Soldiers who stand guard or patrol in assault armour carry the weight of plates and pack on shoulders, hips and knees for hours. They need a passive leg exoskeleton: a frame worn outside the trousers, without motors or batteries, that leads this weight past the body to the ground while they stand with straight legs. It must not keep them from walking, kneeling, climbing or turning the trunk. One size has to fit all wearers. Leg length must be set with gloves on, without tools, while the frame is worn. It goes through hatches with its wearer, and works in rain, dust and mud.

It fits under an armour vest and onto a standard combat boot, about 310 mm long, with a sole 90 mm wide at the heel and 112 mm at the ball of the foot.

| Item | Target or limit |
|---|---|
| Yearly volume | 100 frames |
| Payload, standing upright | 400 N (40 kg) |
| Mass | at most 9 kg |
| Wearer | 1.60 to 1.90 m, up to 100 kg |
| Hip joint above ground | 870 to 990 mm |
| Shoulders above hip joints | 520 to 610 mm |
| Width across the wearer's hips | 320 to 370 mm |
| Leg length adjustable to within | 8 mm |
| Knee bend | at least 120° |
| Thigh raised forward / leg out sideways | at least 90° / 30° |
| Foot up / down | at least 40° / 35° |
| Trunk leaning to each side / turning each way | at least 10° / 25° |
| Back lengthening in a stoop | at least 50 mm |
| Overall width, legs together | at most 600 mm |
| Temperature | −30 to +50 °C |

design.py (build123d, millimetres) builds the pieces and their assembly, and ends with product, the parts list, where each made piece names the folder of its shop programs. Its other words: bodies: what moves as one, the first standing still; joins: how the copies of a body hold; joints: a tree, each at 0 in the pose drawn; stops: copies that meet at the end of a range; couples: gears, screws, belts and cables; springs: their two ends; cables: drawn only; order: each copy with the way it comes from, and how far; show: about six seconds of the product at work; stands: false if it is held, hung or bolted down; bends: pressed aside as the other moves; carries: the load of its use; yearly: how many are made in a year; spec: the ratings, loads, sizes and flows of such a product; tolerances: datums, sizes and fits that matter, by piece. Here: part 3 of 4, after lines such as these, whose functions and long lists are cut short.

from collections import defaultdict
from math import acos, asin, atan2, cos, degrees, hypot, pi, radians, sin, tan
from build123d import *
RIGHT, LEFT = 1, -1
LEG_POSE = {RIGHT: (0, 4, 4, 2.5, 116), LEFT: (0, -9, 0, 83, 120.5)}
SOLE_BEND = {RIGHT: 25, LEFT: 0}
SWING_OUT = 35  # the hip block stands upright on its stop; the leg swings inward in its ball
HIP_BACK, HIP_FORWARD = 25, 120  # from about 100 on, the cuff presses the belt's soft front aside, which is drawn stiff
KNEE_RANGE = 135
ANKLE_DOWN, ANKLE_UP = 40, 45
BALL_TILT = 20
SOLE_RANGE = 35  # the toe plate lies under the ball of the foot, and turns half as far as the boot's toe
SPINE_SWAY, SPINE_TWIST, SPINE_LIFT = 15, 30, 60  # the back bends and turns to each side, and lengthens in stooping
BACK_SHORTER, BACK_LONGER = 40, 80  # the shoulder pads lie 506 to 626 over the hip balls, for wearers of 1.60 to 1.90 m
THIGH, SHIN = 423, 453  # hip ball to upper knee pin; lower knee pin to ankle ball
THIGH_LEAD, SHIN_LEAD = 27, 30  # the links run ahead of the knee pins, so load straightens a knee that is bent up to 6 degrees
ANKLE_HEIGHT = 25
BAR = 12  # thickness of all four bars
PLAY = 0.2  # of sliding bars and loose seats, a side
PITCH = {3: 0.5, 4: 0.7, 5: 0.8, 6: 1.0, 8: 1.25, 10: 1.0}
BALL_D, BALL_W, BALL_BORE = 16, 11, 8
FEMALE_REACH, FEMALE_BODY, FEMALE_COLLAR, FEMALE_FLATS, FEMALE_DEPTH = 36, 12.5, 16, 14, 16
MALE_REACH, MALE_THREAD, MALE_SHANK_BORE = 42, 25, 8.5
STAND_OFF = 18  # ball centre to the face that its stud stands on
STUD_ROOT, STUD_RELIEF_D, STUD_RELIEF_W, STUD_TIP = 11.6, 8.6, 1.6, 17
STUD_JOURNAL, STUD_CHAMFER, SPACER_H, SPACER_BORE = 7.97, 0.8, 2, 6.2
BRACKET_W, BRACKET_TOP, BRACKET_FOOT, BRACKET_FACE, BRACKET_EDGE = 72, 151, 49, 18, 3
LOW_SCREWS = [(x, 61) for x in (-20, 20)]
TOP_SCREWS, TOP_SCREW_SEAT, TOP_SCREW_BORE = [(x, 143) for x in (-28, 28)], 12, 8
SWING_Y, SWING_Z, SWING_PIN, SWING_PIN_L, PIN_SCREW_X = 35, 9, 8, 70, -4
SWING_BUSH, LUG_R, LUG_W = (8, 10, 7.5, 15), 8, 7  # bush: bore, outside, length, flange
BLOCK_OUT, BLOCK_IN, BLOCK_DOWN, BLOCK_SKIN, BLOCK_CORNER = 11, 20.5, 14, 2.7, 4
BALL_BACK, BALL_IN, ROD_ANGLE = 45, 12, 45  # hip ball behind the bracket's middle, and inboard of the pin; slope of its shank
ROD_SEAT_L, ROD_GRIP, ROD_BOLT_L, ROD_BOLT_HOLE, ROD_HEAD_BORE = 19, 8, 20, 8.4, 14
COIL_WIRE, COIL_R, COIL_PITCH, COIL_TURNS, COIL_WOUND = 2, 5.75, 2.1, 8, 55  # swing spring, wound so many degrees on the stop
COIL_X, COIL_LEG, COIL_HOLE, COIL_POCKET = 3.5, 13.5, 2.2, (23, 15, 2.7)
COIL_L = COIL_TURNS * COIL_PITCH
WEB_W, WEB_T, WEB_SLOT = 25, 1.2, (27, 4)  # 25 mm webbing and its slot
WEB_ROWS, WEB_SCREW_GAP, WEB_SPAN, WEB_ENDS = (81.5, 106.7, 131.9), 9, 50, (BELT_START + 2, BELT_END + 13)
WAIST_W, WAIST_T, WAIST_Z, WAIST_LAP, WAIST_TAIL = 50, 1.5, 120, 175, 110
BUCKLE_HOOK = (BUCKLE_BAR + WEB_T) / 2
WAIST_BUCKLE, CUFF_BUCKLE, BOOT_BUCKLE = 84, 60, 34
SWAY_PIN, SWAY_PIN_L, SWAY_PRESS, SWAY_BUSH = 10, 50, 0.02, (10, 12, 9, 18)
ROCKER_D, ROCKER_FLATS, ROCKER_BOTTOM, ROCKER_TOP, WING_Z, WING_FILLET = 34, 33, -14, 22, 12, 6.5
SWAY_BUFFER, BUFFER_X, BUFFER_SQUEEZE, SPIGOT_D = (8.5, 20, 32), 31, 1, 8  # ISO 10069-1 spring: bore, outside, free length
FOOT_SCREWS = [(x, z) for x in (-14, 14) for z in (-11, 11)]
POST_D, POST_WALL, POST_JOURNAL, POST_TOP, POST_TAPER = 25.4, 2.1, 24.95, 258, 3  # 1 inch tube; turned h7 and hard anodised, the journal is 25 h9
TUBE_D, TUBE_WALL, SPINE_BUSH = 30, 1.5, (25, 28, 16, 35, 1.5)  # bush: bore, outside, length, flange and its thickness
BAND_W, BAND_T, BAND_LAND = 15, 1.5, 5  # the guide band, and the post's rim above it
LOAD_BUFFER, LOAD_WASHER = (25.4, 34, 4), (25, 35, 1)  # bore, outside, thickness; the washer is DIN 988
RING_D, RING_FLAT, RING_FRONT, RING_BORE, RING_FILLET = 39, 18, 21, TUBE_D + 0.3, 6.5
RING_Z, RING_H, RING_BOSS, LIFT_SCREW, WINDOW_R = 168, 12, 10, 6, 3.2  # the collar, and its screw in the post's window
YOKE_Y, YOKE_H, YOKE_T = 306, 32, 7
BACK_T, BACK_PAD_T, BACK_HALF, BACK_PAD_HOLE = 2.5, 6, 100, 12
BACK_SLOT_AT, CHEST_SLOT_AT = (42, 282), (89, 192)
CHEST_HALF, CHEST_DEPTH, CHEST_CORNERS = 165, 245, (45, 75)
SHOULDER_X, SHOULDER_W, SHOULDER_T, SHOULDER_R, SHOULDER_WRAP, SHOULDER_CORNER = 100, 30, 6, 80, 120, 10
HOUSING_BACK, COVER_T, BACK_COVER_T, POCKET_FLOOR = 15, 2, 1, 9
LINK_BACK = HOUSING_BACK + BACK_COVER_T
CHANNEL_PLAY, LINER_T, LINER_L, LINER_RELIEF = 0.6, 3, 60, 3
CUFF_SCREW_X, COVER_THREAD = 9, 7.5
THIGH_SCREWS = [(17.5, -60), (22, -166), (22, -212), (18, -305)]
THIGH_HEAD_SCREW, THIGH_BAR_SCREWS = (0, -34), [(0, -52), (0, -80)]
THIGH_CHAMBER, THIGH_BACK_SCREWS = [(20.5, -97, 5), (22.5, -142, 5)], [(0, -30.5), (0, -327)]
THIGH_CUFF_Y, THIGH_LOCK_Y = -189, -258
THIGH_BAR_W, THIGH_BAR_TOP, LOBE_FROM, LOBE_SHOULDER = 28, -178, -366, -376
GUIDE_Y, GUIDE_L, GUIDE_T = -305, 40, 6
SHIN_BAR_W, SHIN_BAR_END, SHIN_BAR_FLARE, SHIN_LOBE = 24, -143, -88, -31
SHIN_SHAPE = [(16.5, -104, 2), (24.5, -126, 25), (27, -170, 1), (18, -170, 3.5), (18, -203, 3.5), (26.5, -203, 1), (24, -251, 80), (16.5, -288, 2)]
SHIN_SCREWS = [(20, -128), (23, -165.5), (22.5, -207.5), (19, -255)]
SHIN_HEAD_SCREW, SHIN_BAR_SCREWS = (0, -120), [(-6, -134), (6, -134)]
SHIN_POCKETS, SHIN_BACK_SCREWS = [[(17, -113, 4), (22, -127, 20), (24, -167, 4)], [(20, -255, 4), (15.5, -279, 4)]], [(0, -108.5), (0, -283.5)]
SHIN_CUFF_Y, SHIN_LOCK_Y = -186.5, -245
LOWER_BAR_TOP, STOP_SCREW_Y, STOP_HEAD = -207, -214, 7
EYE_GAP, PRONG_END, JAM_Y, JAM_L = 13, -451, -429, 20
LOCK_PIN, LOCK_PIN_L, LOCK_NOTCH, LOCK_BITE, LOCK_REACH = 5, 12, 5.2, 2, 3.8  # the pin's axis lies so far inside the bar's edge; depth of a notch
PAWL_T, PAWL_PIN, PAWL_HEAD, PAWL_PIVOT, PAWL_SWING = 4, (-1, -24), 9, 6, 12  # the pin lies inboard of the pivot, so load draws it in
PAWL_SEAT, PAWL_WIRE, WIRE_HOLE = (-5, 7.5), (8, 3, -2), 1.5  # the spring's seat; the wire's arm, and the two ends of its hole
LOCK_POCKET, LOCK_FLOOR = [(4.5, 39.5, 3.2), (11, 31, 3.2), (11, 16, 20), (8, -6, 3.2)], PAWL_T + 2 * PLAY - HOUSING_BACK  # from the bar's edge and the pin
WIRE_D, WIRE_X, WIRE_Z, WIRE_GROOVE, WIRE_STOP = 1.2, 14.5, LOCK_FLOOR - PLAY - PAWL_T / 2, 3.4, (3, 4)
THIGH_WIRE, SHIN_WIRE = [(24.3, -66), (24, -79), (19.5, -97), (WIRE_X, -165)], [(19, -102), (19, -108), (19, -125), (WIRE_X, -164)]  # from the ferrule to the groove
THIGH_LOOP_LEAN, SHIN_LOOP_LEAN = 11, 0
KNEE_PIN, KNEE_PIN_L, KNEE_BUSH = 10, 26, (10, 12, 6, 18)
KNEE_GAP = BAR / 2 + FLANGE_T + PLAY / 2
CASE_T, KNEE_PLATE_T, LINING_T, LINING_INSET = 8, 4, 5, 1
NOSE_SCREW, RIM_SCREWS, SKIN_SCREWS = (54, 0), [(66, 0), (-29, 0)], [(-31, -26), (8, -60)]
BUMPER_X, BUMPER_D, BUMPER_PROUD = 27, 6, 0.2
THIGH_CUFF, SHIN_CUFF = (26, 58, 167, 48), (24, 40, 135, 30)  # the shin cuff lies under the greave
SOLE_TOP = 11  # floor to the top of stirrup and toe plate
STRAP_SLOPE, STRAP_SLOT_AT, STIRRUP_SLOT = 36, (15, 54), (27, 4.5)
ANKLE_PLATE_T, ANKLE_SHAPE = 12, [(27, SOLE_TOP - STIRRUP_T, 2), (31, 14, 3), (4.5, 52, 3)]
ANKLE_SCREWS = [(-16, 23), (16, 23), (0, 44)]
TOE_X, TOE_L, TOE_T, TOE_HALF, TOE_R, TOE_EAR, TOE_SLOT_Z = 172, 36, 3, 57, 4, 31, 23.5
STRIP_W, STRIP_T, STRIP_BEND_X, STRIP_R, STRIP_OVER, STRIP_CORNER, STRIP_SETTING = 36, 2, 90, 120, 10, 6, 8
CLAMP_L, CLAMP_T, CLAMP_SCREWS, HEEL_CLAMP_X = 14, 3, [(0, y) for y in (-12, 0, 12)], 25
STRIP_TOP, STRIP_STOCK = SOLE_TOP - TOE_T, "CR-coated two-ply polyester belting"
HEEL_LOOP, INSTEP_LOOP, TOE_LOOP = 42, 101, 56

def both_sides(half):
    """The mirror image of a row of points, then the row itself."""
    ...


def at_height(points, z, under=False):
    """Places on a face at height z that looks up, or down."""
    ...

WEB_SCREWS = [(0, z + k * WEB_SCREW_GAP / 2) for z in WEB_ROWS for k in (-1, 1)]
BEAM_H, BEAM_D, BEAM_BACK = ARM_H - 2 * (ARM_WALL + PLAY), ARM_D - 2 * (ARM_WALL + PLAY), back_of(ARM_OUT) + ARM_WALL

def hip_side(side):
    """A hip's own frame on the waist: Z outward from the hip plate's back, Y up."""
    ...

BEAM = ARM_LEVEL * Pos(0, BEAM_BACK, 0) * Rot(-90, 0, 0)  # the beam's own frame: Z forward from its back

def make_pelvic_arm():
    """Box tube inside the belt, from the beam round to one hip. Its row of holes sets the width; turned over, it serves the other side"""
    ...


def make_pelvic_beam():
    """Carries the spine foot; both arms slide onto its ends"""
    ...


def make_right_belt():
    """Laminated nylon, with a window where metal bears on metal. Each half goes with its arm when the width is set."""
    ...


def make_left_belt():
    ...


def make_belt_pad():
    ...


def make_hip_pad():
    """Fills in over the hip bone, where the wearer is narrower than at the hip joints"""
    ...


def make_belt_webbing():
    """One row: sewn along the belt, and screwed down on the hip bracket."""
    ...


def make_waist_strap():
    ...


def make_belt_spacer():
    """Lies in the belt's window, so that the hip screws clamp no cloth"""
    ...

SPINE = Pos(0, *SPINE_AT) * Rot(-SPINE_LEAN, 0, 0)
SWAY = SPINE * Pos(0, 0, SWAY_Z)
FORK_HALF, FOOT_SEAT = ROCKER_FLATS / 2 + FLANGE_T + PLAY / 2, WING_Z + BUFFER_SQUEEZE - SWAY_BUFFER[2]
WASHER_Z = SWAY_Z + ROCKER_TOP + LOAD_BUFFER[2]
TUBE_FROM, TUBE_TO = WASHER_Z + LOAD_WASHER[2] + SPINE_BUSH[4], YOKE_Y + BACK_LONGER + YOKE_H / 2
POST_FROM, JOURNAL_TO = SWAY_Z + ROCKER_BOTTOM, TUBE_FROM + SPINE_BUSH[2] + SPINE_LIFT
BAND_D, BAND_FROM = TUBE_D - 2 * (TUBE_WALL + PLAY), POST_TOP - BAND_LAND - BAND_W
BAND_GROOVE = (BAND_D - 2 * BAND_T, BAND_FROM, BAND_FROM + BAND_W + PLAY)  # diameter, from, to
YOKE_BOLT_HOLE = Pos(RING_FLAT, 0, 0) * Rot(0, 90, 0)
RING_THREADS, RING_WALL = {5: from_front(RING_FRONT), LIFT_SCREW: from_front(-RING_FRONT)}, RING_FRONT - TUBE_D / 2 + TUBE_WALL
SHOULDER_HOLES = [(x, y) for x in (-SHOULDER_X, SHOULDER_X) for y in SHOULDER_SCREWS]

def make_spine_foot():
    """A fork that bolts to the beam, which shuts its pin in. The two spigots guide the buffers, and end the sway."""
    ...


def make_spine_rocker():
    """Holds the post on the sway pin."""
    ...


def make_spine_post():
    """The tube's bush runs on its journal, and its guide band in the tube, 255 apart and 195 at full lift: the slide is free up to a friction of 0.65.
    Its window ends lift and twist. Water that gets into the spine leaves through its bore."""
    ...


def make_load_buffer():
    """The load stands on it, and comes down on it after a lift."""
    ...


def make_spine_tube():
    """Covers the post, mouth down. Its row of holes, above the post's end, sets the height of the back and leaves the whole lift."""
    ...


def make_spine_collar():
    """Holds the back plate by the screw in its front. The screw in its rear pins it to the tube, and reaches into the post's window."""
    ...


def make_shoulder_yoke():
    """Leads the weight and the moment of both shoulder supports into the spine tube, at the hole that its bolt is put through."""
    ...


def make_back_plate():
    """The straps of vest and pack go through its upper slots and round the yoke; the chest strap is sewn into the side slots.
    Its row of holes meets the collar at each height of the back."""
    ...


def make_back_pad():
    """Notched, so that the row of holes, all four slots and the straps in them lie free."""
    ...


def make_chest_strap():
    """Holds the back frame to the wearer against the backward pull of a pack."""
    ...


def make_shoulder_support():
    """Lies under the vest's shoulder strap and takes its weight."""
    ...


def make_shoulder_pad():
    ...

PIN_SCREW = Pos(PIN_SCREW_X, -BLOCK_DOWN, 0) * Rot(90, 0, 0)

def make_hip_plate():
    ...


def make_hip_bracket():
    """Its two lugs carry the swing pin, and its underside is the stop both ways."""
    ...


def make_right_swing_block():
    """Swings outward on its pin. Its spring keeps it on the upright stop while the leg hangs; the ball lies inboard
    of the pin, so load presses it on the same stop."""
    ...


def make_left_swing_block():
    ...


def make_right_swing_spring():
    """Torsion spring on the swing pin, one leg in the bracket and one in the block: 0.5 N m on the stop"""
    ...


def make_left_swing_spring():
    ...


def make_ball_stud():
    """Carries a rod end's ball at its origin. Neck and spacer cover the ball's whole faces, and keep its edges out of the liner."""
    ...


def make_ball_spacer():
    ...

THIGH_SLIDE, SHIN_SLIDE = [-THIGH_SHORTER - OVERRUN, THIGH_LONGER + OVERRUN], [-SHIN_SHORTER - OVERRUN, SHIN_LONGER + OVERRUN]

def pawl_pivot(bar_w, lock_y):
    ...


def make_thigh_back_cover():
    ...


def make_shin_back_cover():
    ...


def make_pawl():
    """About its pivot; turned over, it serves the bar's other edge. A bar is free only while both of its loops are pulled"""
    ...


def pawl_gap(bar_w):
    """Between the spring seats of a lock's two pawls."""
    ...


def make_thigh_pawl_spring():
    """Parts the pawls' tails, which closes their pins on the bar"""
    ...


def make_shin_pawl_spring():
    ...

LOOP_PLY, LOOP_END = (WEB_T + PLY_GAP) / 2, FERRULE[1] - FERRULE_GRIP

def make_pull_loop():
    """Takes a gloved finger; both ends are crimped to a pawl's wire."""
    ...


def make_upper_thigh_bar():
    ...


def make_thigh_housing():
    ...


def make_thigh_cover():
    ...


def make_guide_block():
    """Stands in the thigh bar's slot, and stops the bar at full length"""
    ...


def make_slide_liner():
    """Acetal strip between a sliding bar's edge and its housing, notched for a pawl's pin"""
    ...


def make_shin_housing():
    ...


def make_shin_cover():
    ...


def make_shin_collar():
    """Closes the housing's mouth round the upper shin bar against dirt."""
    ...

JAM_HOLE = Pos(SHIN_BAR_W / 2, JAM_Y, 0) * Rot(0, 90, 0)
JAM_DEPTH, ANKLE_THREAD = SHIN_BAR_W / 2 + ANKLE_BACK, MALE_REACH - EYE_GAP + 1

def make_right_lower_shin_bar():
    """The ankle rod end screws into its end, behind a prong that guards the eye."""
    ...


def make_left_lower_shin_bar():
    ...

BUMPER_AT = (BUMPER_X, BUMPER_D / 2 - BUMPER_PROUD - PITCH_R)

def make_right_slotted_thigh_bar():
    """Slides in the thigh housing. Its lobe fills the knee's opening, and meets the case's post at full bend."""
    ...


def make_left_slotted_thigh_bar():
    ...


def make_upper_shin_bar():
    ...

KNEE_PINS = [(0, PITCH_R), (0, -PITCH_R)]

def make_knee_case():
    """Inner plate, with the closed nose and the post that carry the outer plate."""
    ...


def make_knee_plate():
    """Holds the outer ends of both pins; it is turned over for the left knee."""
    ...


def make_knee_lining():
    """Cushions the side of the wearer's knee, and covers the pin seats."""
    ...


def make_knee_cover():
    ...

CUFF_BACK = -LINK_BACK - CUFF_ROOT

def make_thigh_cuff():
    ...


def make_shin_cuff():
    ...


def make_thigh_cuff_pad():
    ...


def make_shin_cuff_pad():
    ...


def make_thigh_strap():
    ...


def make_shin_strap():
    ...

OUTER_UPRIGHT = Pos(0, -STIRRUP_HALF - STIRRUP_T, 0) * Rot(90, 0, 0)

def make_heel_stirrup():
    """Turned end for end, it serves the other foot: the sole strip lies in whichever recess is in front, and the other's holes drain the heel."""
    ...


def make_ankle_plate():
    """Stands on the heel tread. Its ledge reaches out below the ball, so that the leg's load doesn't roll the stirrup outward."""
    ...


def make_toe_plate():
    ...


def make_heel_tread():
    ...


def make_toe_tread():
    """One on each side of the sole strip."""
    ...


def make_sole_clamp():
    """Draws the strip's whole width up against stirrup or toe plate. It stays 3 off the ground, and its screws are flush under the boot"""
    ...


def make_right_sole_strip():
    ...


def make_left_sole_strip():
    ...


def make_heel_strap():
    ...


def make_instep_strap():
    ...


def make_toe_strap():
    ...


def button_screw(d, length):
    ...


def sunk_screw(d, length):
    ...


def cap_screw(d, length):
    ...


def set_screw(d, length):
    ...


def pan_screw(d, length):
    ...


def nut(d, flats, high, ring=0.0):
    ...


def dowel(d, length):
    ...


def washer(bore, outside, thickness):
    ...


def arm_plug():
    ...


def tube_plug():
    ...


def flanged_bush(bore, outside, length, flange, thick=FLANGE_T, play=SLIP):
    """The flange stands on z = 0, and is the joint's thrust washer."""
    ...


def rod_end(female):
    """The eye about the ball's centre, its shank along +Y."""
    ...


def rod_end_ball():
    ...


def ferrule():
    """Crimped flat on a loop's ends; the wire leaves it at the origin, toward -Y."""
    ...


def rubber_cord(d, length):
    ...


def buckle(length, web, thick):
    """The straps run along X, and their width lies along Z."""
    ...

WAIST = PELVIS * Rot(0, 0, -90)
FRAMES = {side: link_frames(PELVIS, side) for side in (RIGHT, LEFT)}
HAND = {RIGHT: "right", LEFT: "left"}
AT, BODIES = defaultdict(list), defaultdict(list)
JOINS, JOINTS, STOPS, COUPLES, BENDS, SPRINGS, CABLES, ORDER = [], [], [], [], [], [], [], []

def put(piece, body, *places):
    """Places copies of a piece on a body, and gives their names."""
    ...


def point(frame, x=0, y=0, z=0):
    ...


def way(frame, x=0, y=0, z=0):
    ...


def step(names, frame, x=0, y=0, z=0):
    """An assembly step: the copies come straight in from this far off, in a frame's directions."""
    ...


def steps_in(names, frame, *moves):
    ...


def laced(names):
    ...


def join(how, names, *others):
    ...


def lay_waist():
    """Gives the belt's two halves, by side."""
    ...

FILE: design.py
def lay_spine():
    """Post, tube and sway hinge are built aside, and go onto the beam together."""
    spine, sway, beam, body = WAIST * SPINE, WAIST * SWAY, WAIST * BEAM, "spine post"
    post, tube = put("Spine post", body, spine), put("Spine tube", "back", spine)
    band = put("Guide band", body, spine * Pos(0, 0, BAND_FROM))
    bush = put("Spine bush", "back", spine * at_height([(0, 0)], TUBE_FROM, True)[0])
    shim = put("Load washer", body, spine * Pos(0, 0, WASHER_Z))
    cushion = put("Load buffer", body, sway * Pos(0, 0, ROCKER_TOP))
    rocker, ring = put("Spine rocker", body, sway), spine * Pos(0, 0, RING_Z)
    stop = put("Lift stop screw, thread lock", "back", ring * RING_THREADS[LIFT_SCREW])
    mast = [
        {"put": post}, {"put": band, "in_place": "wound"}, step(tube, spine, z=POST_TOP + 2 * YOKE_H),
        *[step(piece, spine, z=POST_FROM - RING_H) for piece in (bush, shim, cushion, rocker)],
        step(put("Spine collar", "back", ring), spine, z=TUBE_TO - RING_Z + RING_H), step(stop, spine, y=-20),
    ]
    foot, seats = put("Spine foot", "pelvis", sway), [sway * Pos(0, k * FORK_HALF, 0) * Rot(k * 90, 0, 0) for k in (-1, 1)]
    bushes = put("Sway bush", "pelvis", *seats)
    buffers = put("Sway buffer", "pelvis", *[sway * p for p in at_height(both_sides([(BUFFER_X, 0)]), FOOT_SEAT)])
    pin = put("Sway pin", body, sway * Pos(0, SWAY_PIN_L / 2, 0) * Rot(90, 0, 0))
    ORDER.append({"group": "spine", "steps": [
        {"put": foot}, *[step([one], seat, z=12) for one, seat in zip(bushes, seats)], step(buffers, sway, z=40),
        {"group": "mast", "steps": mast}, step(["@mast"], sway, z=40), step(pin, sway, y=SWAY_PIN_L + 10),
    ]})
    ORDER.append(step(["@spine"], beam, z=-30))
    ORDER.append(step(put("Foot screw, thread lock", "pelvis", *[beam * p for p in at_height(FOOT_SCREWS, BEAM_D)]), beam, z=35))
    join("press", bush, tube)
    join("press", bushes, foot)
    join("press", pin, rocker)
    join("glue", post, rocker)
    join("glue", cushion, rocker, shim)
    join("glue", buffers, foot)
    BENDS.extend([buffer, *rocker] for buffer in buffers)

    JOINTS.append({"name": "spine sway", "type": "hinge", "on": "pelvis", "moves": body, "at": point(sway), "axis": way(sway, y=1),
                   "range": [-SPINE_SWAY, SPINE_SWAY], "holds_by": "load"})
    STOPS.extend({"joint": "spine sway", "at": end, "between": rocker + foot} for end in JOINTS[-1]["range"])
    JOINTS.append({"name": "spine", "type": "turn-slide", "on": body, "moves": "back", "at": point(spine), "axis": way(spine, z=1),
                   "range": {"slide": [0, SPINE_LIFT], "turn": [-SPINE_TWIST, SPINE_TWIST]}, "holds_by": "load"})
    STOPS.append({"joint": "spine.slide", "at": 0, "between": bush + shim})
    STOPS.extend({"joint": joint, "at": end, "between": stop + post}
                 for joint, end in (("spine.slide", SPINE_LIFT), ("spine.turn", -SPINE_TWIST), ("spine.turn", SPINE_TWIST)))
    return tube


def lay_back(tube):
    spine, body = WAIST * SPINE, "back"
    back = spine * Location(Plane(origin=(0, RING_FRONT, 0), x_dir=(-1, 0, 0), z_dir=(0, 1, 0)))  # the back plate's frame, Z forward

    def bolted(screw, frame, points, head, under):
        ORDER.append(step(put(screw, body, *[frame * p for p in at_height(points, head)]), frame, z=50))
        ORDER.append(step(put("Back nut", body, *[frame * p for p in at_height(points, under, True)]), frame, z=-20))

    yoke = spine * Pos(0, 0, YOKE_Y)
    ORDER.append(step(put("Shoulder yoke", body, yoke), spine, z=BACK_LONGER + 2 * YOKE_H))
    bolted("Spine bolt", yoke * YOKE_BOLT_HOLE, [(0, 0)], 0, -2 * RING_FLAT)
    plug = put("Tube plug", body, spine * Pos(0, 0, TUBE_TO))
    join("press", plug, tube)
    plate = put("Back plate", body, back)
    ORDER.extend([step(plug, spine, z=20), step(plate, back, z=30), step(put("Back plate screw, thread lock", body, back * Pos(0, RING_Z, BACK_T)), back, z=20)])
    shoulders = [back * Pos(x, 0, -YOKE_T) * Rot(0, -90, 0) for x in (-SHOULDER_X, SHOULDER_X)]
    supports = put("Shoulder support", body, *shoulders)
    ORDER.append(step(supports, back, y=90))
    bolted("Shoulder screw", back, SHOULDER_HOLES, BACK_T, -YOKE_T - SHOULDER_T)
    back_pad = put("Back pad", body, back * Pos(0, 0, BACK_T))
    shoulder_pads = put("Shoulder pad", body, *shoulders)
    ORDER.extend([steps_in(shoulder_pads[:1], back, (-60, 0, 0)), steps_in(shoulder_pads[1:], back, (60, 0, 0)), step(back_pad, back, z=30)])
    join("glue", back_pad, plate)
    for pad, support in zip(shoulder_pads, supports):
        join("glue", [pad], [support])

    chest = spine * Pos(0, RING_FRONT, CHEST_SLOT_AT[1])
    clasp = put("Chest buckle", body, chest * Pos(0, CHEST_DEPTH + BUCKLE_HOOK, 0))
    straps = put("Chest strap", body, chest, chest * Rot(0, 180, 0))
    join("tie", straps, plate, clasp)
    ORDER.extend([step(clasp, spine, y=30), *[laced([s]) for s in straps]])


# ======================================================================== one leg, from the hip down
def ball_range(pin, eye, turn):
    """A rod end's stud turns about itself, and tilts and leans until it is BALL_TILT off the eye's axis."""
    tilt = pin.cross(min(Vector(1, 0, 0), Vector(0, 1, 0), Vector(0, 0, 1), key=lambda v: abs(v.dot(pin))))

    def span(about):
        free = [a for a in range(-2 * BALL_TILT, 2 * BALL_TILT) if round(pin.rotate(Axis((0, 0, 0), about), a).get_angle(eye), 1) <= BALL_TILT]
        return [free[0], free[-1]]

    return {"turn": turn, "tilt": span(tilt), "lean": span(pin.cross(tilt))}


def lay_hip(side, belt):
    f, hand = FRAMES[side], HAND[side]
    hip, swing, body = WAIST * hip_side(side), f["block"], f"{hand} hip block"
    bracket = put("Hip bracket", "pelvis", hip)
    seats = [hip * Pos(k * (BRACKET_W / 2 - LUG_W), SWING_Y, SWING_Z) * Rot(0, -k * 90, 0) for k in (-1, 1)]
    bushes = put("Swing bush", "pelvis", *seats)
    block = put(f"{hand.title()} swing block", body, swing)
    pin = put("Swing pin", body, swing * Pos(-SWING_PIN_L / 2, 0, 0) * Rot(0, 90, 0))
    rod = f["eye"] * Rot(0, 0, -ROD_ANGLE)
    pin_screw = put("Pin screw", body, swing * PIN_SCREW)
    bolt = put("Rod end bolt, thread lock", body, rod * Pos(0, FEMALE_REACH + ROD_GRIP, 0) * Rot(-90, 0, 0))
    spring = put(f"{hand.title()} swing spring", body, swing)
    SPRINGS.append({"copy": spring[0], "from": ["pelvis", point(swing, COIL_X, COIL_LEG, -side * COIL_R)],
                    "to": [body, point(swing, COIL_X + COIL_L, -COIL_LEG, -side * COIL_R)]})
    eye = put("Hip rod end", body, rod)
    ball = put("Hip ball", f"{hand} thigh", f["ball"])
    join("press", bushes, bracket)
    ORDER.append({"group": f"{hand} hip", "steps": [
        {"put": bracket}, *[step([bush], seat, z=12) for bush, seat in zip(bushes, seats)],
        {"group": body, "steps": [{"put": block}, step(eye + ball, rod, y=-30), step(bolt, rod, y=40), step(spring, swing, y=30)]},
        step([f"@{body}"], swing, y=-40), step(pin, swing, x=SWING_PIN_L + 5), step(pin_screw, swing, y=-15),
    ]})
    ORDER.append(step([f"@{hand} hip"], hip, z=40))
    ORDER.append(step(put("Bracket screw", "pelvis", *[hip * p for p in at_height(LOW_SCREWS, BRACKET_FACE)])
                      + put("Bracket top screw", "pelvis", *[hip * p for p in at_height(TOP_SCREWS, TOP_SCREW_SEAT)]), hip, z=30))
    rows = put("Belt webbing", "pelvis", *[WAIST * Pos(0, 0, z) * Rot(0, 90 - 90 * side, 0) for z in WEB_ROWS])
    join("sew", rows, belt)
    ORDER.extend(laced([row]) for row in rows)  # they are sewn to the belt beforehand, and the bracket slides up behind them
    ORDER.append(step(put("Webbing screw", "pelvis", *[hip * p for p in at_height(WEB_SCREWS, BRACKET_FACE + WEB_T)]), hip, z=20))

    angle, _, _, flexion, _ = LEG_POSE[side]
    JOINTS.append({"name": f"{hand} hip swing", "type": "hinge", "on": "pelvis", "moves": body, "at": point(swing),
                   "axis": way(swing, x=-side), "range": [-angle, SWING_OUT - angle], "holds_by": "load"})
    STOPS.extend({"joint": f"{hand} hip swing", "at": end, "between": block + bracket} for end in JOINTS[-1]["range"])
    pin = Vector(way(f["ball"], z=1))
    JOINTS.append({"name": f"{hand} hip", "type": "ball", "on": body, "moves": f"{hand} thigh", "at": point(f["ball"]), "axis": list(pin),
                   "range": ball_range(pin, Vector(way(rod, z=1)), [-HIP_BACK - flexion, HIP_FORWARD - flexion]), "holds_by": "load"})


def facing_out(frame, side):
    """For a piece that is the same on both legs: its Z turned outward."""
    return frame * Rot(0, 90 - 90 * side, 0)

def lay_knee(side):
    """Gives the two toothed bars, and the steps that shut them in the case."""
    f, hand = FRAMES[side], HAND[side]
    body, level = f"{hand} knee", f["knee"]
    knee = level * Rot(90 - 90 * side, 0, 0)
    case = put("Knee case", body, knee)
    pins = put("Knee pin", body, *[knee * p for p in at_height(KNEE_PINS, -KNEE_GAP - CASE_T)])
    join("press", pins, case)
    steps, bars = [{"put": case}, step(pins, knee, z=20)], []
    for piece, link, frame, pin in (
        (f"{hand.title()} slotted thigh bar", f"{hand} thigh bar", f["thigh bar"], Pos(-THIGH_LEAD, -THIGH)),
        ("Upper shin bar", f"{hand} shin", f["shin"], Pos(-SHIN_LEAD, 0)),
    ):
        bar = put(piece, link, frame)
        seats = [frame * pin * Pos(0, 0, k * BAR / 2) * Rot(90 - 90 * k, 0, 0) for k in (1, -1)]
        bushes = put("Knee bush", link, *seats)
        join("press", bushes, bar)
        inner = [{"put": bar}, *[step([bush], seat, z=10) for bush, seat in zip(bushes, seats)]]
        if not bars:
            bumper = put("Knee bumper", link, frame * pin * Pos(*BUMPER_AT))
            join("glue", bumper, bar)
            inner.append(step(bumper, frame, z=20))
        steps += [{"group": f"{link} gear", "steps": inner}, step([f"@{link} gear"], knee, z=30)]
        bars += bar
    BENDS.append(bumper + bars[1:])
    top = KNEE_GAP + KNEE_PLATE_T + COVER_T
    steps.append(step(put("Knee plate", body, level * Pos(0, 0, side * (KNEE_GAP + KNEE_PLATE_T / 2))), knee, z=20))
    steps.append(step(put("Knee cover", body, level * Pos(0, 0, side * (top - COVER_T / 2))), knee, z=20))
    screws = [name for piece, points in (("Long button screw", [NOSE_SCREW]), ("Knee rim screw", RIM_SCREWS), ("Knee cover screw, thread lock", SKIN_SCREWS))
              for name in put(piece, body, *[level * p for p in at_height(points, side * top, side == LEFT)])]
    lining = put("Knee lining", body, knee * Pos(0, 0, -KNEE_GAP - CASE_T - LINING_T))
    join("glue", lining, case)
    steps += [step(screws, knee, z=25), step(lining, knee, z=-15)]

    half = LEG_POSE[side][4] / 2
    for name, on, moves, at in ((f"{hand} knee", f"{hand} thigh bar", body, KNEE_PINS[0]), (f"{hand} lower knee", body, f"{hand} shin", KNEE_PINS[1])):
        JOINTS.append({"name": name, "type": "hinge", "on": on, "moves": moves, "at": point(level, *at), "axis": way(level, z=-1),
                       "range": [-half, KNEE_RANGE / 2 - half], "holds_by": "load"})
    COUPLES.append({"follows": f"{hand} lower knee", "drive": f"{hand} knee", "ratio": 1, "between": bars[::-1]})
    STOPS.append({"joint": f"{hand} knee", "at": -half, "between": bars})
    STOPS.append({"joint": f"{hand} knee", "at": KNEE_RANGE / 2 - half, "between": bars[:1] + case})
    STOPS.append({"joint": f"{hand} knee", "at": KNEE_RANGE / 2 - half, "between": bars[1:] + case})
    return bars, steps


def lay_housing(side, link, bar_w, lock_y):
    """A housing with its liners, built aside."""
    body = f"{HAND[side]} {link}"
    frame = facing_out(FRAMES[side][link], side)
    housing = put(f"{link.title()} housing", body, frame)
    liners = put("Slide liner", body, *[frame * Pos(k * (bar_w / 2 + PLAY + LINER_T / 2), lock_y, -PLAY) * Rot(0, 90, 0) for k in (1, -1)])
    steps = [{"put": housing}, step(liners, frame, z=20)]
    return frame, housing, [{"group": f"{body} housing", "steps": steps}, step([f"@{body} housing"], frame, z=-30)]


def lay_lock(side, link, housing, bar_w, lock_y, wire, lean, back_screws):
    """Pawls, spring, wires, loops and back cover. Gives a pin, the joint values that free the bar, and the steps."""
    body, name = f"{HAND[side]} {link}", link.title()
    frame, (x, y) = facing_out(FRAMES[side][link], side), pawl_pivot(bar_w, lock_y)
    steps, pulls, seats, released = [], [], [], {}
    for k, edge in ((side, "front"), (-side, "rear")):
        moves, plane = f"{body} {edge} pawl", facing_out(frame * Pos(0, 0, WIRE_Z), k)
        pivot, pull = plane * Pos(x, y), plane * Pos(*wire[0]) * Rot(0, 0, -lean)
        pawl = put("Pawl", moves, pivot)
        pin = put("Pawl pin", moves, frame * Pos(k * (x + PAWL_PIN[0]), lock_y, WIRE_Z - PAWL_T / 2))
        sleeve = put("Wire stop", moves, pivot * Pos(PAWL_WIRE[0], PAWL_WIRE[2]) * Rot(90, 0, 0))
        crimp, loop = put("Loop ferrule", body, pull), put("Pull loop", body, pull)
        join("glue", pin, pawl)
        join("crimp", loop, crimp)
        steps += [{"group": moves, "steps": [{"put": pawl}, step(pin, frame, z=15), step(sleeve, frame, z=-10)]}, step([f"@{moves}"], frame, z=-25)]
        pulls += [step(crimp, frame, z=-20), step(loop, pull, y=10)]
        JOINTS.append({"name": moves, "type": "hinge", "on": body, "moves": moves, "at": point(pivot), "axis": way(pivot, z=1), "range": [0, PAWL_SWING]})
        STOPS.extend({"joint": moves, "at": end, "between": pin + housing} for end in (0, PAWL_SWING))
        down = way(plane, y=-1)
        CABLES.append({"d": WIRE_D, "finish": "stainless steel", "through": [
            [body, point(pull, y=LOOP_END), way(pull, y=-1)],
            *[[body, point(plane, *p), down] for p in (*wire, (WIRE_X, lock_y + LOCK_POCKET[0][1]))],
            *[[moves, point(pivot, PAWL_WIRE[0], end), down] for end in PAWL_WIRE[1:]]]})
        seats.append([moves, point(pivot, *PAWL_SEAT)])
        released[moves] = PAWL_SWING
    spring = put(f"{name} pawl spring", body, frame * Pos(-pawl_gap(bar_w) / 2, y + PAWL_SEAT[1], WIRE_Z) * Rot(0, 90, 0))
    SPRINGS.append({"copy": spring[0], "from": seats[0], "to": seats[1]})
    steps += [step(spring, frame, z=-15), step(put(f"{name} back cover", body, frame * Pos(0, 0, -LINK_BACK)), frame, z=-20)]
    steps.append(step(put("Back cover screw, thread lock", body, *[frame * p for p in at_height(back_screws + both_sides([(x, y)]), -LINK_BACK, True)]), frame, z=-20))
    return pin, released, steps + pulls


def lay_cuff(side, link, cuff, y):
    body, name = f"{HAND[side]} {link}", link.title()
    frame = facing_out(FRAMES[side][link], side) * Pos(0, y, 0)
    section = frame * Rot(90, 0, 0)
    shell = put(f"{name} cuff", body, frame)
    screws = put("Cuff screw", body, *[frame * p for p in at_height(both_sides([(CUFF_SCREW_X, 0)]), CUFF_BACK, True)])
    pad = put(f"{name} cuff pad", body, section)
    straps = put(f"{name} strap", body, section, section * Rot(0, 180, 0))
    clasp = put("Cuff buckle", body, section * Pos(0, -cuff[2] - BUCKLE_HOOK, 0))
    join("glue", pad, shell)
    join("tie", straps, shell, clasp)
    return [step(shell, frame, z=-30), step(screws, frame, z=-25), step(pad, frame, z=-100), step(clasp, frame, z=-20), *[laced([s]) for s in straps]]


def lay_ball_stud(body, frame):
    """The stud, and the spacer and nut that clamp the ball on it."""
    stud = put("Ball stud", body, frame)
    spacer = put("Ball spacer", body, frame * Pos(0, 0, BALL_W / 2))
    lock_nut = put("Ball nut", body, frame * Pos(0, 0, BALL_W / 2 + SPACER_H))
    return step(stud, frame, z=20), [step(spacer, frame, z=20), step(lock_nut, frame, z=20)]


def lay_leg(side):
    f, hand = FRAMES[side], HAND[side]
    (thigh_bar, _), steps = lay_knee(side)
    face = BAR / 2 + COVER_T

    body = f"{hand} thigh"
    thigh, housing, more = lay_housing(side, "thigh", THIGH_BAR_W, THIGH_LOCK_Y)
    steps += more
    steps.append(step(put("Upper thigh bar", body, thigh), thigh, z=20))
    steps.append(step(put("Bar screw, thread lock", body, *[thigh * p for p in at_height(THIGH_BAR_SCREWS, -POCKET_FLOOR, True)]), thigh, z=-25))
    guide = put("Guide block", body, thigh * Pos(0, GUIDE_Y, BAR / 2))
    steps.append(step(guide, thigh, z=20))
    steps.append(step(put("Thigh cover", body, thigh * Pos(0, 0, BAR / 2)), thigh, z=20))
    steps.append(step(put("Cover screw, thread lock", body, *[thigh * p for p in at_height(both_sides(THIGH_SCREWS), face)])
                      + put("Cover button screw, thread lock", body, *[thigh * p for p in at_height([THIGH_HEAD_SCREW, (0, GUIDE_Y)], face)]), thigh, z=20))
    hip_ball = facing_out(f["ball"], side)
    stud, hip_nut = lay_ball_stud(body, hip_ball)
    pin, released, more = lay_lock(side, "thigh", housing, THIGH_BAR_W, THIGH_LOCK_Y, THIGH_WIRE, THIGH_LOOP_LEAN, THIGH_BACK_SCREWS)
    steps += [stud, *more]
    JOINTS.append({"name": f"{body} length", "type": "slide", "on": body, "moves": f"{body} bar", "at": point(thigh, y=THIGH_LOCK_Y),
                   "axis": way(thigh, y=-1), "range": THIGH_SLIDE, "after": released, "holds_by": pin + [thigh_bar]})
    STOPS.extend({"joint": f"{body} length", "at": end, "between": [thigh_bar, *stop]} for end, stop in zip(THIGH_SLIDE, (housing, guide)))

    body, low = f"{hand} shin", f["shin bar"]
    shin, housing, more = lay_housing(side, "shin", SHIN_BAR_W, SHIN_LOCK_Y)
    collar = put("Shin collar", body, shin * Pos(0, SHIN_SHAPE[0][1], 0))
    join("glue", collar, housing)
    steps += [step(collar, shin, y=-60), *more]
    steps.append(step(put("Bar screw, thread lock", body, *[shin * p for p in at_height(SHIN_BAR_SCREWS, -POCKET_FLOOR, True)]), shin, z=-25))
    lower_bar = put(f"{hand.title()} lower shin bar", f"{body} bar", low)
    steps.append(step(lower_bar, shin, z=20))
    stop = put("Stop screw", f"{body} bar", facing_out(low, side) * at_height([(0, STOP_SCREW_Y)], -BAR / 2, True)[0])
    steps.append(step(stop, shin, z=-25))
    steps.append(step(put("Shin cover", body, shin * Pos(0, 0, BAR / 2)), shin, z=20))
    steps.append(step(put("Cover screw, thread lock", body, *[shin * p for p in at_height(both_sides(SHIN_SCREWS), face)])
                      + put("Cover button screw, thread lock", body, shin * Pos(*SHIN_HEAD_SCREW, face)), shin, z=20))
    pin, released, more = lay_lock(side, "shin", housing, SHIN_BAR_W, SHIN_LOCK_Y, SHIN_WIRE, SHIN_LOOP_LEAN, SHIN_BACK_SCREWS)
    steps += more
    JOINTS.append({"name": f"{body} length", "type": "slide", "on": body, "moves": f"{body} bar", "at": point(shin, y=SHIN_LOCK_Y),
                   "axis": way(shin, y=-1), "range": SHIN_SLIDE, "after": released, "holds_by": pin + lower_bar})
    STOPS.extend({"joint": f"{body} length", "at": end, "between": stop + housing} for end in SHIN_SLIDE)
    ankle_ball = f["foot"] * Rot(0, 0, 90 - 90 * side) * OUTER_UPRIGHT * Pos(0, ANKLE_HEIGHT, ANKLE_PLATE_T + STAND_OFF)
    steps.append(step(put("Ankle rod end", f"{body} bar", f["ankle"]) + put("Ankle ball", f"{hand} foot", ankle_ball), low, y=-45))
    steps.append(step(put("Jam screw", f"{body} bar", low * JAM_HOLE * Pos(0, 0, JAM_L - JAM_DEPTH + 4)), low, x=25))
    steps.append(step(put("Jam nut", f"{body} bar", low * JAM_HOLE), low, x=15))
    steps += lay_cuff(side, "thigh", THIGH_CUFF, THIGH_CUFF_Y) + lay_cuff(side, "shin", SHIN_CUFF, SHIN_CUFF_Y)
    steps += lay_foot(side, ankle_ball)
    ORDER.extend([{"group": f"{hand} leg", "steps": steps}, step([f"@{hand} leg"], hip_ball, z=-28), *hip_nut])


def lay_foot(side, ankle_ball):
    f, hand = FRAMES[side], HAND[side]
    foot, toe, heel_body, toe_body = f["foot"], f["toe"], f"{hand} foot", f"{hand} toe"
    turned = foot * Rot(0, 0, 90 - 90 * side)
    outer = turned * OUTER_UPRIGHT
    stirrup, cheek = put("Heel stirrup", heel_body, turned), put("Ankle plate", heel_body, outer)
    steps = [{"put": stirrup}, step(cheek, outer, z=20)]
    steps.append(step(put("Ankle plate screw", heel_body, *[outer * p for p in at_height(ANKLE_SCREWS, ANKLE_PLATE_T)]), outer, z=25))
    stud, ankle_nut = lay_ball_stud(heel_body, ankle_ball)
    leaf = put(f"{hand.title()} sole strip", heel_body, foot)
    plate = put("Toe plate", toe_body, toe)

    def clamped(body, frame):
        return [step(put("Sole clamp", body, frame * Pos(0, 0, STRIP_TOP - STRIP_T)), frame, z=-15),
                step(put("Sole screw, thread lock", body, *[frame * p for p in at_height(CLAMP_SCREWS, SOLE_TOP)]), frame, z=20)]

    steps += [stud, step(leaf, foot, z=-20), *clamped(heel_body, foot * Pos(HEEL_CLAMP_X, 0)), step(plate, toe, z=20), *clamped(toe_body, toe)]
    for piece, body, frames, under in (("Heel tread", heel_body, [turned], stirrup + cheek), ("Toe tread", toe_body, [toe, toe * Rot(0, 0, 180)], plate)):
        pads = put(piece, body, *frames)
        join("glue", pads, under)
        steps.append(step(pads, frames[0], z=-15))

    def strap_frame(frame, x, z, slope, slot):
        """Y along the strap, from the slot's edge that it pulls on."""
        return frame * Pos(x, 0, z) * Rot(0, -slope, 0) * Location(Plane(origin=(slot[1] / 2, 0, 0), x_dir=(0, 1, 0), z_dir=(0, 0, -1)))

    heel_strap = put("Heel strap", heel_body, strap_frame(foot, -STRAP_SLOT_AT[0], STRAP_SLOT_AT[1], 180 - STRAP_SLOPE, STIRRUP_SLOT))
    join("tie", heel_strap, stirrup)
    steps.append(laced(heel_strap))
    for piece, body, frame, loop, anchor in (
        ("Instep strap", heel_body, strap_frame(foot, *STRAP_SLOT_AT, STRAP_SLOPE, STIRRUP_SLOT), INSTEP_LOOP, stirrup),
        ("Toe strap", toe_body, strap_frame(toe, 0, TOE_SLOT_Z, 90, WEB_SLOT), TOE_LOOP, plate),
    ):
        straps = put(piece, body, frame, frame * Rot(0, 180, 0))
        clasp = put("Boot buckle", body, frame * Pos(0, loop + BUCKLE_HOOK, 0))
        join("tie", straps, anchor, clasp)
        steps += [step(clasp, frame, y=20), *[laced([s]) for s in straps]]

    pin, shin = Vector(way(foot, y=-1)), f["ankle"]
    ahead = Vector(way(foot, x=1))
    raised = round(degrees(atan2(ahead.dot(Vector(way(shin, y=1))), ahead.dot(Vector(way(shin, x=1))))))
    JOINTS.append({"name": f"{hand} ankle", "type": "ball", "on": f"{hand} shin bar", "moves": heel_body, "at": point(shin), "axis": list(pin),
                   "range": ball_range(pin, Vector(way(shin, z=1)), [-ANKLE_DOWN - raised, ANKLE_UP - raised]), "holds_by": "load"})
    bend = SOLE_BEND[side]
    JOINTS.append({"name": f"{hand} sole", "type": "hinge", "on": heel_body, "moves": toe_body, "axis": list(pin), "flexes": leaf[0],
                   "at": point(foot, STRIP_BEND_X + STRIP_R * tan(radians(SOLE_BEND[RIGHT] / 2)), 0, SOLE_TOP), "range": [-bend, SOLE_RANGE - bend]})
    return [{"group": f"{hand} foot", "steps": steps}, step([f"@{hand} foot"], ankle_ball, z=-28), *ankle_nut]


def root_at(body):
    """Turns round the joints between the pelvis and a body, which then is the one that stands still."""
    for joint in [j for j in JOINTS if j["moves"] == body]:
        root_at(joint["on"])
        joint.update(on=body, moves=joint["on"], axis=[-v for v in joint["axis"]])
        if joint["type"] == "ball":
            joint["range"]["lean"] = [-a for a in reversed(joint["range"]["lean"])]


BELTS = lay_waist()
lay_back(lay_spine())
for leg in (RIGHT, LEFT):
    lay_hip(leg, BELTS[leg])
for leg in (RIGHT, LEFT):
    lay_leg(leg)
root_at("left foot")

if __name__ == "__main__":
    def copies(name, piece):
        return [place * piece for place in AT[name]]

    assembly = Compound(children=[
        *copies("Pelvic beam", make_pelvic_beam()),  # Pelvic beam
        *copies("Pelvic arm", make_pelvic_arm()),  # Pelvic arm
        *copies("Right belt", make_right_belt()),  # Right belt
        *copies("Left belt", make_left_belt()),  # Left belt
        *copies("Belt pad", make_belt_pad()),  # Belt pad
        *copies("Hip pad", make_hip_pad()),  # Hip pad
        *copies("Belt webbing", make_belt_webbing()),  # Belt webbing
        *copies("Waist strap", make_waist_strap()),  # Waist strap
        *copies("Belt spacer", make_belt_spacer()),  # Belt spacer
        *copies("Spine foot", make_spine_foot()),  # Spine foot
        *copies("Spine rocker", make_spine_rocker()),  # Spine rocker
        *copies("Spine post", make_spine_post()),  # Spine post
        *copies("Load buffer", make_load_buffer()),  # Load buffer
        *copies("Spine tube", make_spine_tube()),  # Spine tube
        *copies("Spine collar", make_spine_collar()),  # Spine collar
        *copies("Shoulder yoke", make_shoulder_yoke()),  # Shoulder yoke
        *copies("Back plate", make_back_plate()),  # Back plate
        *copies("Back pad", make_back_pad()),  # Back pad
        *copies("Chest strap", make_chest_strap()),  # Chest strap
        *copies("Shoulder support", make_shoulder_support()),  # Shoulder support
        *copies("Shoulder pad", make_shoulder_pad()),  # Shoulder pad
        *copies("Hip plate", make_hip_plate()),  # Hip plate
        *copies("Hip bracket", make_hip_bracket()),  # Hip bracket
        *copies("Right swing block", make_right_swing_block()),  # Right swing block
        *copies("Left swing block", make_left_swing_block()),  # Left swing block
        *copies("Right swing spring", make_right_swing_spring()),  # Right swing spring
        *copies("Left swing spring", make_left_swing_spring()),  # Left swing spring
        *copies("Ball stud", make_ball_stud()),  # Ball stud
        *copies("Ball spacer", make_ball_spacer()),  # Ball spacer
        *copies("Upper thigh bar", make_upper_thigh_bar()),  # Upper thigh bar
        *copies("Thigh housing", make_thigh_housing()),  # Thigh housing
        *copies("Thigh cover", make_thigh_cover()),  # Thigh cover
        *copies("Thigh back cover", make_thigh_back_cover()),  # Thigh back cover
        *copies("Guide block", make_guide_block()),  # Guide block
        *copies("Slide liner", make_slide_liner()),  # Slide liner
        *copies("Pawl", make_pawl()),  # Pawl
        *copies("Thigh pawl spring", make_thigh_pawl_spring()),  # Thigh pawl spring
        *copies("Shin pawl spring", make_shin_pawl_spring()),  # Shin pawl spring
        *copies("Pull loop", make_pull_loop()),  # Pull loop
        *copies("Right slotted thigh bar", make_right_slotted_thigh_bar()),  # Right slotted thigh bar
        *copies("Left slotted thigh bar", make_left_slotted_thigh_bar()),  # Left slotted thigh bar
        *copies("Knee case", make_knee_case()),  # Knee case
        *copies("Knee lining", make_knee_lining()),  # Knee lining
        *copies("Knee plate", make_knee_plate()),  # Knee plate
        *copies("Knee cover", make_knee_cover()),  # Knee cover
        *copies("Upper shin bar", make_upper_shin_bar()),  # Upper shin bar
        *copies("Shin collar", make_shin_collar()),  # Shin collar
        *copies("Shin housing", make_shin_housing()),  # Shin housing
        *copies("Shin cover", make_shin_cover()),  # Shin cover
        *copies("Shin back cover", make_shin_back_cover()),  # Shin back cover
        *copies("Right lower shin bar", make_right_lower_shin_bar()),  # Right lower shin bar
        *copies("Left lower shin bar", make_left_lower_shin_bar()),  # Left lower shin bar
        *copies("Thigh cuff", make_thigh_cuff()),  # Thigh cuff
        *copies("Thigh cuff pad", make_thigh_cuff_pad()),  # Thigh cuff pad
        *copies("Thigh strap", make_thigh_strap()),  # Thigh strap
        *copies("Shin cuff", make_shin_cuff()),  # Shin cuff
        *copies("Shin cuff pad", make_shin_cuff_pad()),  # Shin cuff pad
        *copies("Shin strap", make_shin_strap()),  # Shin strap
        *copies("Heel stirrup", make_heel_stirrup()),  # Heel stirrup
        *copies("Ankle plate", make_ankle_plate()),  # Ankle plate
        *copies("Toe plate", make_toe_plate()),  # Toe plate
        *copies("Heel tread", make_heel_tread()),  # Heel tread
        *copies("Toe tread", make_toe_tread()),  # Toe tread
        *copies("Sole clamp", make_sole_clamp()),  # Sole clamp
        *copies("Right sole strip", make_right_sole_strip()),  # Right sole strip
        *copies("Left sole strip", make_left_sole_strip()),  # Left sole strip
        *copies("Heel strap", make_heel_strap()),  # Heel strap
        *copies("Instep strap", make_instep_strap()),  # Instep strap
        *copies("Toe strap", make_toe_strap()),  # Toe strap
        *copies("Hip rod end", rod_end(True)),  # Hip rod end
        *copies("Hip ball", rod_end_ball()),  # Hip ball
        *copies("Ankle rod end", rod_end(False)),  # Ankle rod end
        *copies("Ankle ball", rod_end_ball()),  # Ankle ball
        *copies("Pawl pin", dowel(LOCK_PIN, LOCK_PIN_L)),  # Pawl pin
        *copies("Wire stop", washer(WIRE_D, *WIRE_STOP)),  # Wire stop
        *copies("Loop ferrule", ferrule()),  # Loop ferrule
        *copies("Swing bush", flanged_bush(*SWING_BUSH)),  # Swing bush
        *copies("Knee bush", flanged_bush(*KNEE_BUSH)),  # Knee bush
        *copies("Swing pin", dowel(SWING_PIN, SWING_PIN_L)),  # Swing pin
        *copies("Knee pin", dowel(KNEE_PIN, KNEE_PIN_L)),  # Knee pin
        *copies("Sway pin", dowel(SWAY_PIN, SWAY_PIN_L)),  # Sway pin
        *copies("Sway bush", flanged_bush(*SWAY_BUSH)),  # Sway bush
        *copies("Sway buffer", washer(*SWAY_BUFFER)),  # Sway buffer
        *copies("Spine bush", flanged_bush(*SPINE_BUSH)),  # Spine bush
        *copies("Guide band", washer(BAND_GROOVE[0], BAND_D, BAND_W)),  # Guide band
        *copies("Load washer", washer(*LOAD_WASHER)),  # Load washer
        *copies("Arm plug", arm_plug()),  # Arm plug
        *copies("Tube plug", tube_plug()),  # Tube plug
        *copies("Knee bumper", rubber_cord(BUMPER_D, BAR)),  # Knee bumper
        *copies("Waist buckle", buckle(WAIST_BUCKLE, WAIST_W, 11)),  # Waist buckle
        *copies("Chest buckle", buckle(WAIST_BUCKLE, WAIST_W, 11)),  # Chest buckle
        *copies("Cuff buckle", buckle(CUFF_BUCKLE, WEB_W, 9)),  # Cuff buckle
        *copies("Boot buckle", buckle(BOOT_BUCKLE, WEB_W, 5)),  # Boot buckle
        *copies("Rod end bolt, thread lock", cap_screw(8, ROD_BOLT_L)),  # Rod end bolt, thread lock
        *copies("Pin screw", set_screw(4, BLOCK_DOWN - SWING_PIN / 2)),  # Pin screw
        *copies("Jam screw", set_screw(5, JAM_L)),  # Jam screw
        *copies("Jam nut", nut(5, 8, 4.7)),  # Jam nut
        *copies("Ball nut", nut(6, 10, 5.2, 1.8)),  # Ball nut
        *copies("Back nut", nut(5, 8, 4.7, 1.5)),  # Back nut
        *copies("Bracket screw", sunk_screw(8, 18)),  # Bracket screw
        *copies("Bracket top screw", cap_screw(4, 12)),  # Bracket top screw
        *copies("Stop screw", cap_screw(4, 10)),  # Stop screw
        *copies("Band screw, thread lock", button_screw(5, 10)),  # Band screw, thread lock
        *copies("Foot screw, thread lock", button_screw(5, 25)),  # Foot screw, thread lock
        *copies("Spine bolt", button_screw(5, 45)),  # Spine bolt
        *copies("Lift stop screw, thread lock", button_screw(LIFT_SCREW, 12)),  # Lift stop screw, thread lock
        *copies("Back plate screw, thread lock", button_screw(5, 8)),  # Back plate screw, thread lock
        *copies("Ankle plate screw", sunk_screw(5, 18)),  # Ankle plate screw
        *copies("Cuff screw", sunk_screw(4, 16)),  # Cuff screw
        *copies("Webbing screw", pan_screw(3, 8)),  # Webbing screw
        *copies("Cover screw, thread lock", button_screw(3, 8)),  # Cover screw, thread lock
        *copies("Knee cover screw, thread lock", button_screw(3, 6)),  # Knee cover screw, thread lock
        *copies("Back cover screw, thread lock", button_screw(3, 6)),  # Back cover screw, thread lock
        *copies("Knee rim screw", button_screw(3, 12)),  # Knee rim screw
        *copies("Sole screw, thread lock", sunk_screw(3, 8)),  # Sole screw, thread lock
        *copies("Cover button screw, thread lock", button_screw(5, 8)),  # Cover button screw, thread lock
        *copies("Bar screw, thread lock", button_screw(5, 12)),  # Bar screw, thread lock
        *copies("Shoulder screw", button_screw(5, 25)),  # Shoulder screw
        *copies("Long button screw", button_screw(5, 16)),  # Long button screw
    ])


def made(material, finish, **more):
    return {"material": material, "finish": finish, **more}


def female(d, at, to):
    return {"male": False, "d": d, "pitch": PITCH[d], "from": at, "to": to}


def male(d, at, to):
    return {**female(d, at, to), "male": True}


GREEN, GREY_GREEN, CLOTH, FOAM = "#7c9a44 paint", "#56655d paint", "#857a54 fabric", "#3d4034 foam"
BLACK, HARD_GREY, BLACK_ZINC = "#232426 anodised aluminium", "#6e7071 anodised aluminium", "#2c2d2f zinc flake"
AL_7075, AL_6061, AL_5052 = "aluminium 7075-T6", "aluminium 6061-T6", "aluminium 5052-H32"
MADE = {
    "Pelvic beam": made(AL_6061, BLACK),
    "Pelvic arm": made(AL_6061, BLACK),
    "Right belt": made("fabric", CLOTH),
    "Left belt": made("fabric", CLOTH),
    "Belt pad": made("foam", FOAM),
    "Hip pad": made("foam", FOAM),
    "Belt webbing": made("fabric", CLOTH),
    "Waist strap": made("fabric", CLOTH),
    "Belt spacer": made(AL_6061, BLACK),
    "Spine foot": made(AL_6061, BLACK),
    "Spine rocker": made(AL_6061, BLACK),
    "Spine post": made(AL_7075, HARD_GREY),
    "Load buffer": made("rubber EPDM", "black rubber"),
    "Spine tube": made(AL_6061, BLACK),
    "Spine collar": made(AL_6061, BLACK),
    "Shoulder yoke": made(AL_6061, BLACK),
    "Back plate": made(AL_7075, BLACK),
    "Back pad": made("foam", FOAM),
    "Chest strap": made("fabric", CLOTH),
    "Shoulder support": made(AL_7075, BLACK),
    "Shoulder pad": made("foam", FOAM),
    "Hip plate": made(AL_6061, BLACK),
    "Hip bracket": made(AL_7075, BLACK),
    "Right swing block": made(AL_7075, BLACK),
    "Left swing block": made(AL_7075, BLACK),
    "Right swing spring": made("spring steel", BLACK_ZINC),
    "Left swing spring": made("spring steel", BLACK_ZINC),
    "Ball stud": made("alloy steel 42CrMo4", "zinc steel", threads=[
        male(10, [0, 0, -STAND_OFF - STUD_RELIEF_W], [0, 0, -STAND_OFF - STUD_ROOT]), male(6, [0, 0, BALL_W / 2 + 1], [0, 0, STUD_TIP])]),
    "Ball spacer": made("stainless steel 303", "stainless steel"),
    "Upper thigh bar": made(AL_7075, GREEN, threads=[female(10, [0, 0, BAR / 2], [0, 0, -BAR / 2])]),
    "Thigh housing": made(AL_6061, GREY_GREEN),
    "Thigh cover": made(AL_7075, GREEN),
    "Thigh back cover": made(AL_6061, GREY_GREEN),
    "Guide block": made(AL_6061, BLACK),
    "Slide liner": made("acetal (POM)", "white plastic"),
    "Pawl": made(AL_6061, HARD_GREY),
    "Thigh pawl spring": made("stainless steel 304", "stainless steel"),
    "Shin pawl spring": made("stainless steel 304", "stainless steel"),
    "Pull loop": made("fabric", CLOTH),
    "Right slotted thigh bar": made(AL_7075, HARD_GREY),
    "Left slotted thigh bar": made(AL_7075, HARD_GREY),
    "Knee case": made(AL_7075, GREY_GREEN),
    "Knee lining": made("foam", "#232426 foam"),
    "Knee plate": made(AL_6061, GREY_GREEN),
    "Knee cover": made(AL_5052, GREEN),
    "Upper shin bar": made(AL_7075, GREEN),
    "Shin collar": made("PA12", GREEN),
    "Shin housing": made(AL_6061, GREY_GREEN),
    "Shin cover": made(AL_7075, GREEN),
    "Shin back cover": made(AL_6061, GREY_GREEN),
    "Right lower shin bar": made(AL_7075, GREEN),
    "Left lower shin bar": made(AL_7075, GREEN),
    "Thigh cuff": made("PA12", "black plastic"),
    "Thigh cuff pad": made("foam", FOAM),
    "Thigh strap": made("fabric", CLOTH),
    "Shin cuff": made("PA12", "black plastic"),
    "Shin cuff pad": made("foam", FOAM),
    "Shin strap": made("fabric", CLOTH),
    "Heel stirrup": made(AL_5052, BLACK),
    "Ankle plate": made(AL_7075, GREEN, threads=[female(10, [0, ANKLE_HEIGHT, ANKLE_PLATE_T], [0, ANKLE_HEIGHT, 0])]),
    "Toe plate": made(AL_5052, BLACK),
    "Heel tread": made("rubber EPDM", "black rubber"),
    "Toe tread": made("rubber EPDM", "black rubber"),
    "Sole clamp": made("stainless steel 304", "stainless steel"),
    "Right sole strip": made("fabric", "black rubber"),
    "Left sole strip": made("fabric", "black rubber"),
    "Heel strap": made("fabric", CLOTH),
    "Instep strap": made("fabric", CLOTH),
    "Toe strap": made("fabric", CLOTH),
}
HIP_END = {"bought": "wide-angle rod end M8 female, PTFE lined, ball 16 x 11, race 6, tilt 21 deg", "material": "steel"}
ANKLE_END = {"bought": "wide-angle rod end M8 male, PTFE lined, ball 16 x 11, race 6, tilt 21 deg", "material": "steel"}
POLYMER = {"material": "PBT-GF30", "finish": "black plastic"}  # pressed in, a bore of E10 leaves an m6 pin 0.01 to 0.08 of play
# Every screw that has no lock nut, and each ball stud, goes in with medium thread lock
BOUGHT = {
    "Hip rod end": {**HIP_END, "finish": GREEN, "grams": 28, "threads": [female(8, [0, FEMALE_REACH, 0], [0, FEMALE_REACH - FEMALE_DEPTH, 0])]},
    "Hip ball": {**HIP_END, "finish": "chrome", "grams": 11},
    "Ankle rod end": {**ANKLE_END, "finish": BLACK_ZINC, "grams": 21, "threads": [male(8, [0, MALE_REACH - MALE_THREAD, 0], [0, MALE_REACH, 0])]},
    "Ankle ball": {**ANKLE_END, "finish": "chrome", "grams": 11},
    "Pawl pin": {"bought": "ISO2338 5x12", "finish": "stainless steel"},

    "Wire stop": {"bought": "crimp stop for wire rope 1.2", "material": "stainless steel", "finish": "stainless steel", "grams": 0.2},
    "Loop ferrule": {"bought": "crimp end for 10 mm webbing, on wire rope 1.2", "material": "stainless steel", "finish": "stainless steel", "grams": 1.5},
    "Swing bush": {"bought": "flanged polymer plain bush 8x10x7.5, bore E10", **POLYMER, "grams": 0.5},
    "Knee bush": {"bought": "flanged polymer plain bush 10x12x6, bore E10", **POLYMER, "grams": 0.6},
    "Sway bush": {"bought": "flanged polymer plain bush 10x12x9, bore E10", **POLYMER, "grams": 0.7},
    "Spine bush": {"bought": "flanged polymer plain bush 25x28x16, bore E10", **POLYMER, "grams": 3.7},  # 0.06 to 0.17 of play on the coated journal
    "Guide band": {"bought": "filled PTFE guide tape 15 x 1.5, 78 long", "material": "PTFE", "finish": "grey plastic", "grams": 3.9},
    "Sway buffer": {"bought": "polyurethane buffer ISO 10069-1 20 x 32, 90 Shore A", "material": "TPU", "finish": "black rubber", "grams": 10},
    "Load washer": {"bought": "shim ring DIN 988 25x35x1", "material": "stainless steel", "finish": "stainless steel", "grams": 3.7},
    "Sway pin": {"bought": "ISO2338 10x50", "finish": "stainless steel"},
    "Swing pin": {"bought": "ISO2338 8x70", "finish": "stainless steel"},  # all dowels are of class m6
    "Knee pin": {"bought": "ISO2338 10x26", "finish": "stainless steel"},
    "Arm plug": {"bought": "ribbed plug for tube 40 x 20 x 1.5", "material": "LDPE", "finish": "black plastic", "grams": 5},
    "Tube plug": {"bought": "ribbed plug for tube 30 x 1.5", "material": "LDPE", "finish": "black plastic", "grams": 4},
    "Knee bumper": {"bought": "rubber cord 6 x 12, 90 Shore A", "material": "rubber NBR", "finish": "black rubber", "grams": 0.4},
    "Waist buckle": {"bought": "side-release buckle 50 mm, dual adjust", "material": "acetal (POM)", "finish": "#3a3f33 plastic", "grams": 28},
    "Chest buckle": {"bought": "side-release buckle 50 mm, dual adjust", "material": "acetal (POM)", "finish": "#3a3f33 plastic", "grams": 28},
    "Cuff buckle": {"bought": "side-release buckle 25 mm, dual adjust", "material": "acetal (POM)", "finish": "#3a3f33 plastic", "grams": 10},
    "Boot buckle": {"bought": "double ladder-lock buckle 25 mm", "material": "acetal (POM)", "finish": "#3a3f33 plastic", "grams": 4},
    "Rod end bolt, thread lock": {"bought": "ISO4762 M8x20", "finish": BLACK_ZINC},  # class 10.9, tightened to 28 N m: the seat stays shut to 40 N m of bending
    "Pin screw": {"bought": "ISO4026 M4x10"},
    "Jam screw": {"bought": "ISO4026 M5x20", "finish": GREEN},
    "Jam nut": {"bought": "ISO4032 M5", "finish": GREEN},
    "Ball nut": {"bought": "ISO7040 M6", "finish": GREEN},
    "Back nut": {"bought": "ISO7040 M5"},
    "Bracket screw": {"bought": "ISO10642 M8x18", "finish": BLACK_ZINC},
    "Bracket top screw": {"bought": "ISO4762 M4x12", "finish": BLACK_ZINC},
    "Stop screw": {"bought": "ISO4762 M4x10"},
    "Band screw, thread lock": {"bought": "ISO7380 M5x10", "finish": BLACK_ZINC},
    "Foot screw, thread lock": {"bought": "ISO7380 M5x25", "finish": BLACK_ZINC},
    "Spine bolt": {"bought": "ISO7380 M5x45", "finish": BLACK_ZINC},
    "Lift stop screw, thread lock": {"bought": "ISO7380 M6x12", "finish": BLACK_ZINC},
    "Back plate screw, thread lock": {"bought": "ISO7380 M5x8", "finish": BLACK_ZINC},
    "Ankle plate screw": {"bought": "ISO10642 M5x18", "finish": GREEN},
    "Cuff screw": {"bought": "ISO10642 M4x16"},
    "Webbing screw": {"bought": "ISO7045 M3x8", "finish": "stainless steel"},
    "Cover screw, thread lock": {"bought": "ISO7380 M3x8", "finish": GREEN},
    "Knee cover screw, thread lock": {"bought": "ISO7380 M3x6", "finish": GREEN},
    "Back cover screw, thread lock": {"bought": "ISO7380 M3x6", "finish": BLACK_ZINC},
    "Knee rim screw": {"bought": "ISO7380 M3x12", "finish": GREEN},
    "Sole screw, thread lock": {"bought": "ISO10642 M3x8", "finish": BLACK_ZINC},
    "Cover button screw, thread lock": {"bought": "ISO7380 M5x8", "finish": GREEN},
    "Bar screw, thread lock": {"bought": "ISO7380 M5x12"},
    "Shoulder screw": {"bought": "ISO7380 M5x25", "finish": BLACK_ZINC},
    "Long button screw": {"bought": "ISO7380 M5x16", "finish": GREEN},
}

PAYLOAD = 400  # newtons of armour and pack, on the back plate or over both shoulder supports; an estimate

LEFT_STRAIGHT = {"left ankle.turn": -36, "left ankle.tilt": 11, "left ankle.lean": 2, "left knee": -60,
                 "left hip.turn": -83, "left hip.tilt": 8, "left hip.lean": 2}
RIGHT_STRAIGHT = {"right hip.turn": -3, "right hip.tilt": -4, "right knee": -57, "right ankle.turn": -31, "right ankle.tilt": 2, "right ankle.lean": -2}
RIGHT_PAWLS = [f"right {link} {edge} pawl" for link in ("thigh", "shin") for edge in ("front", "rear")]
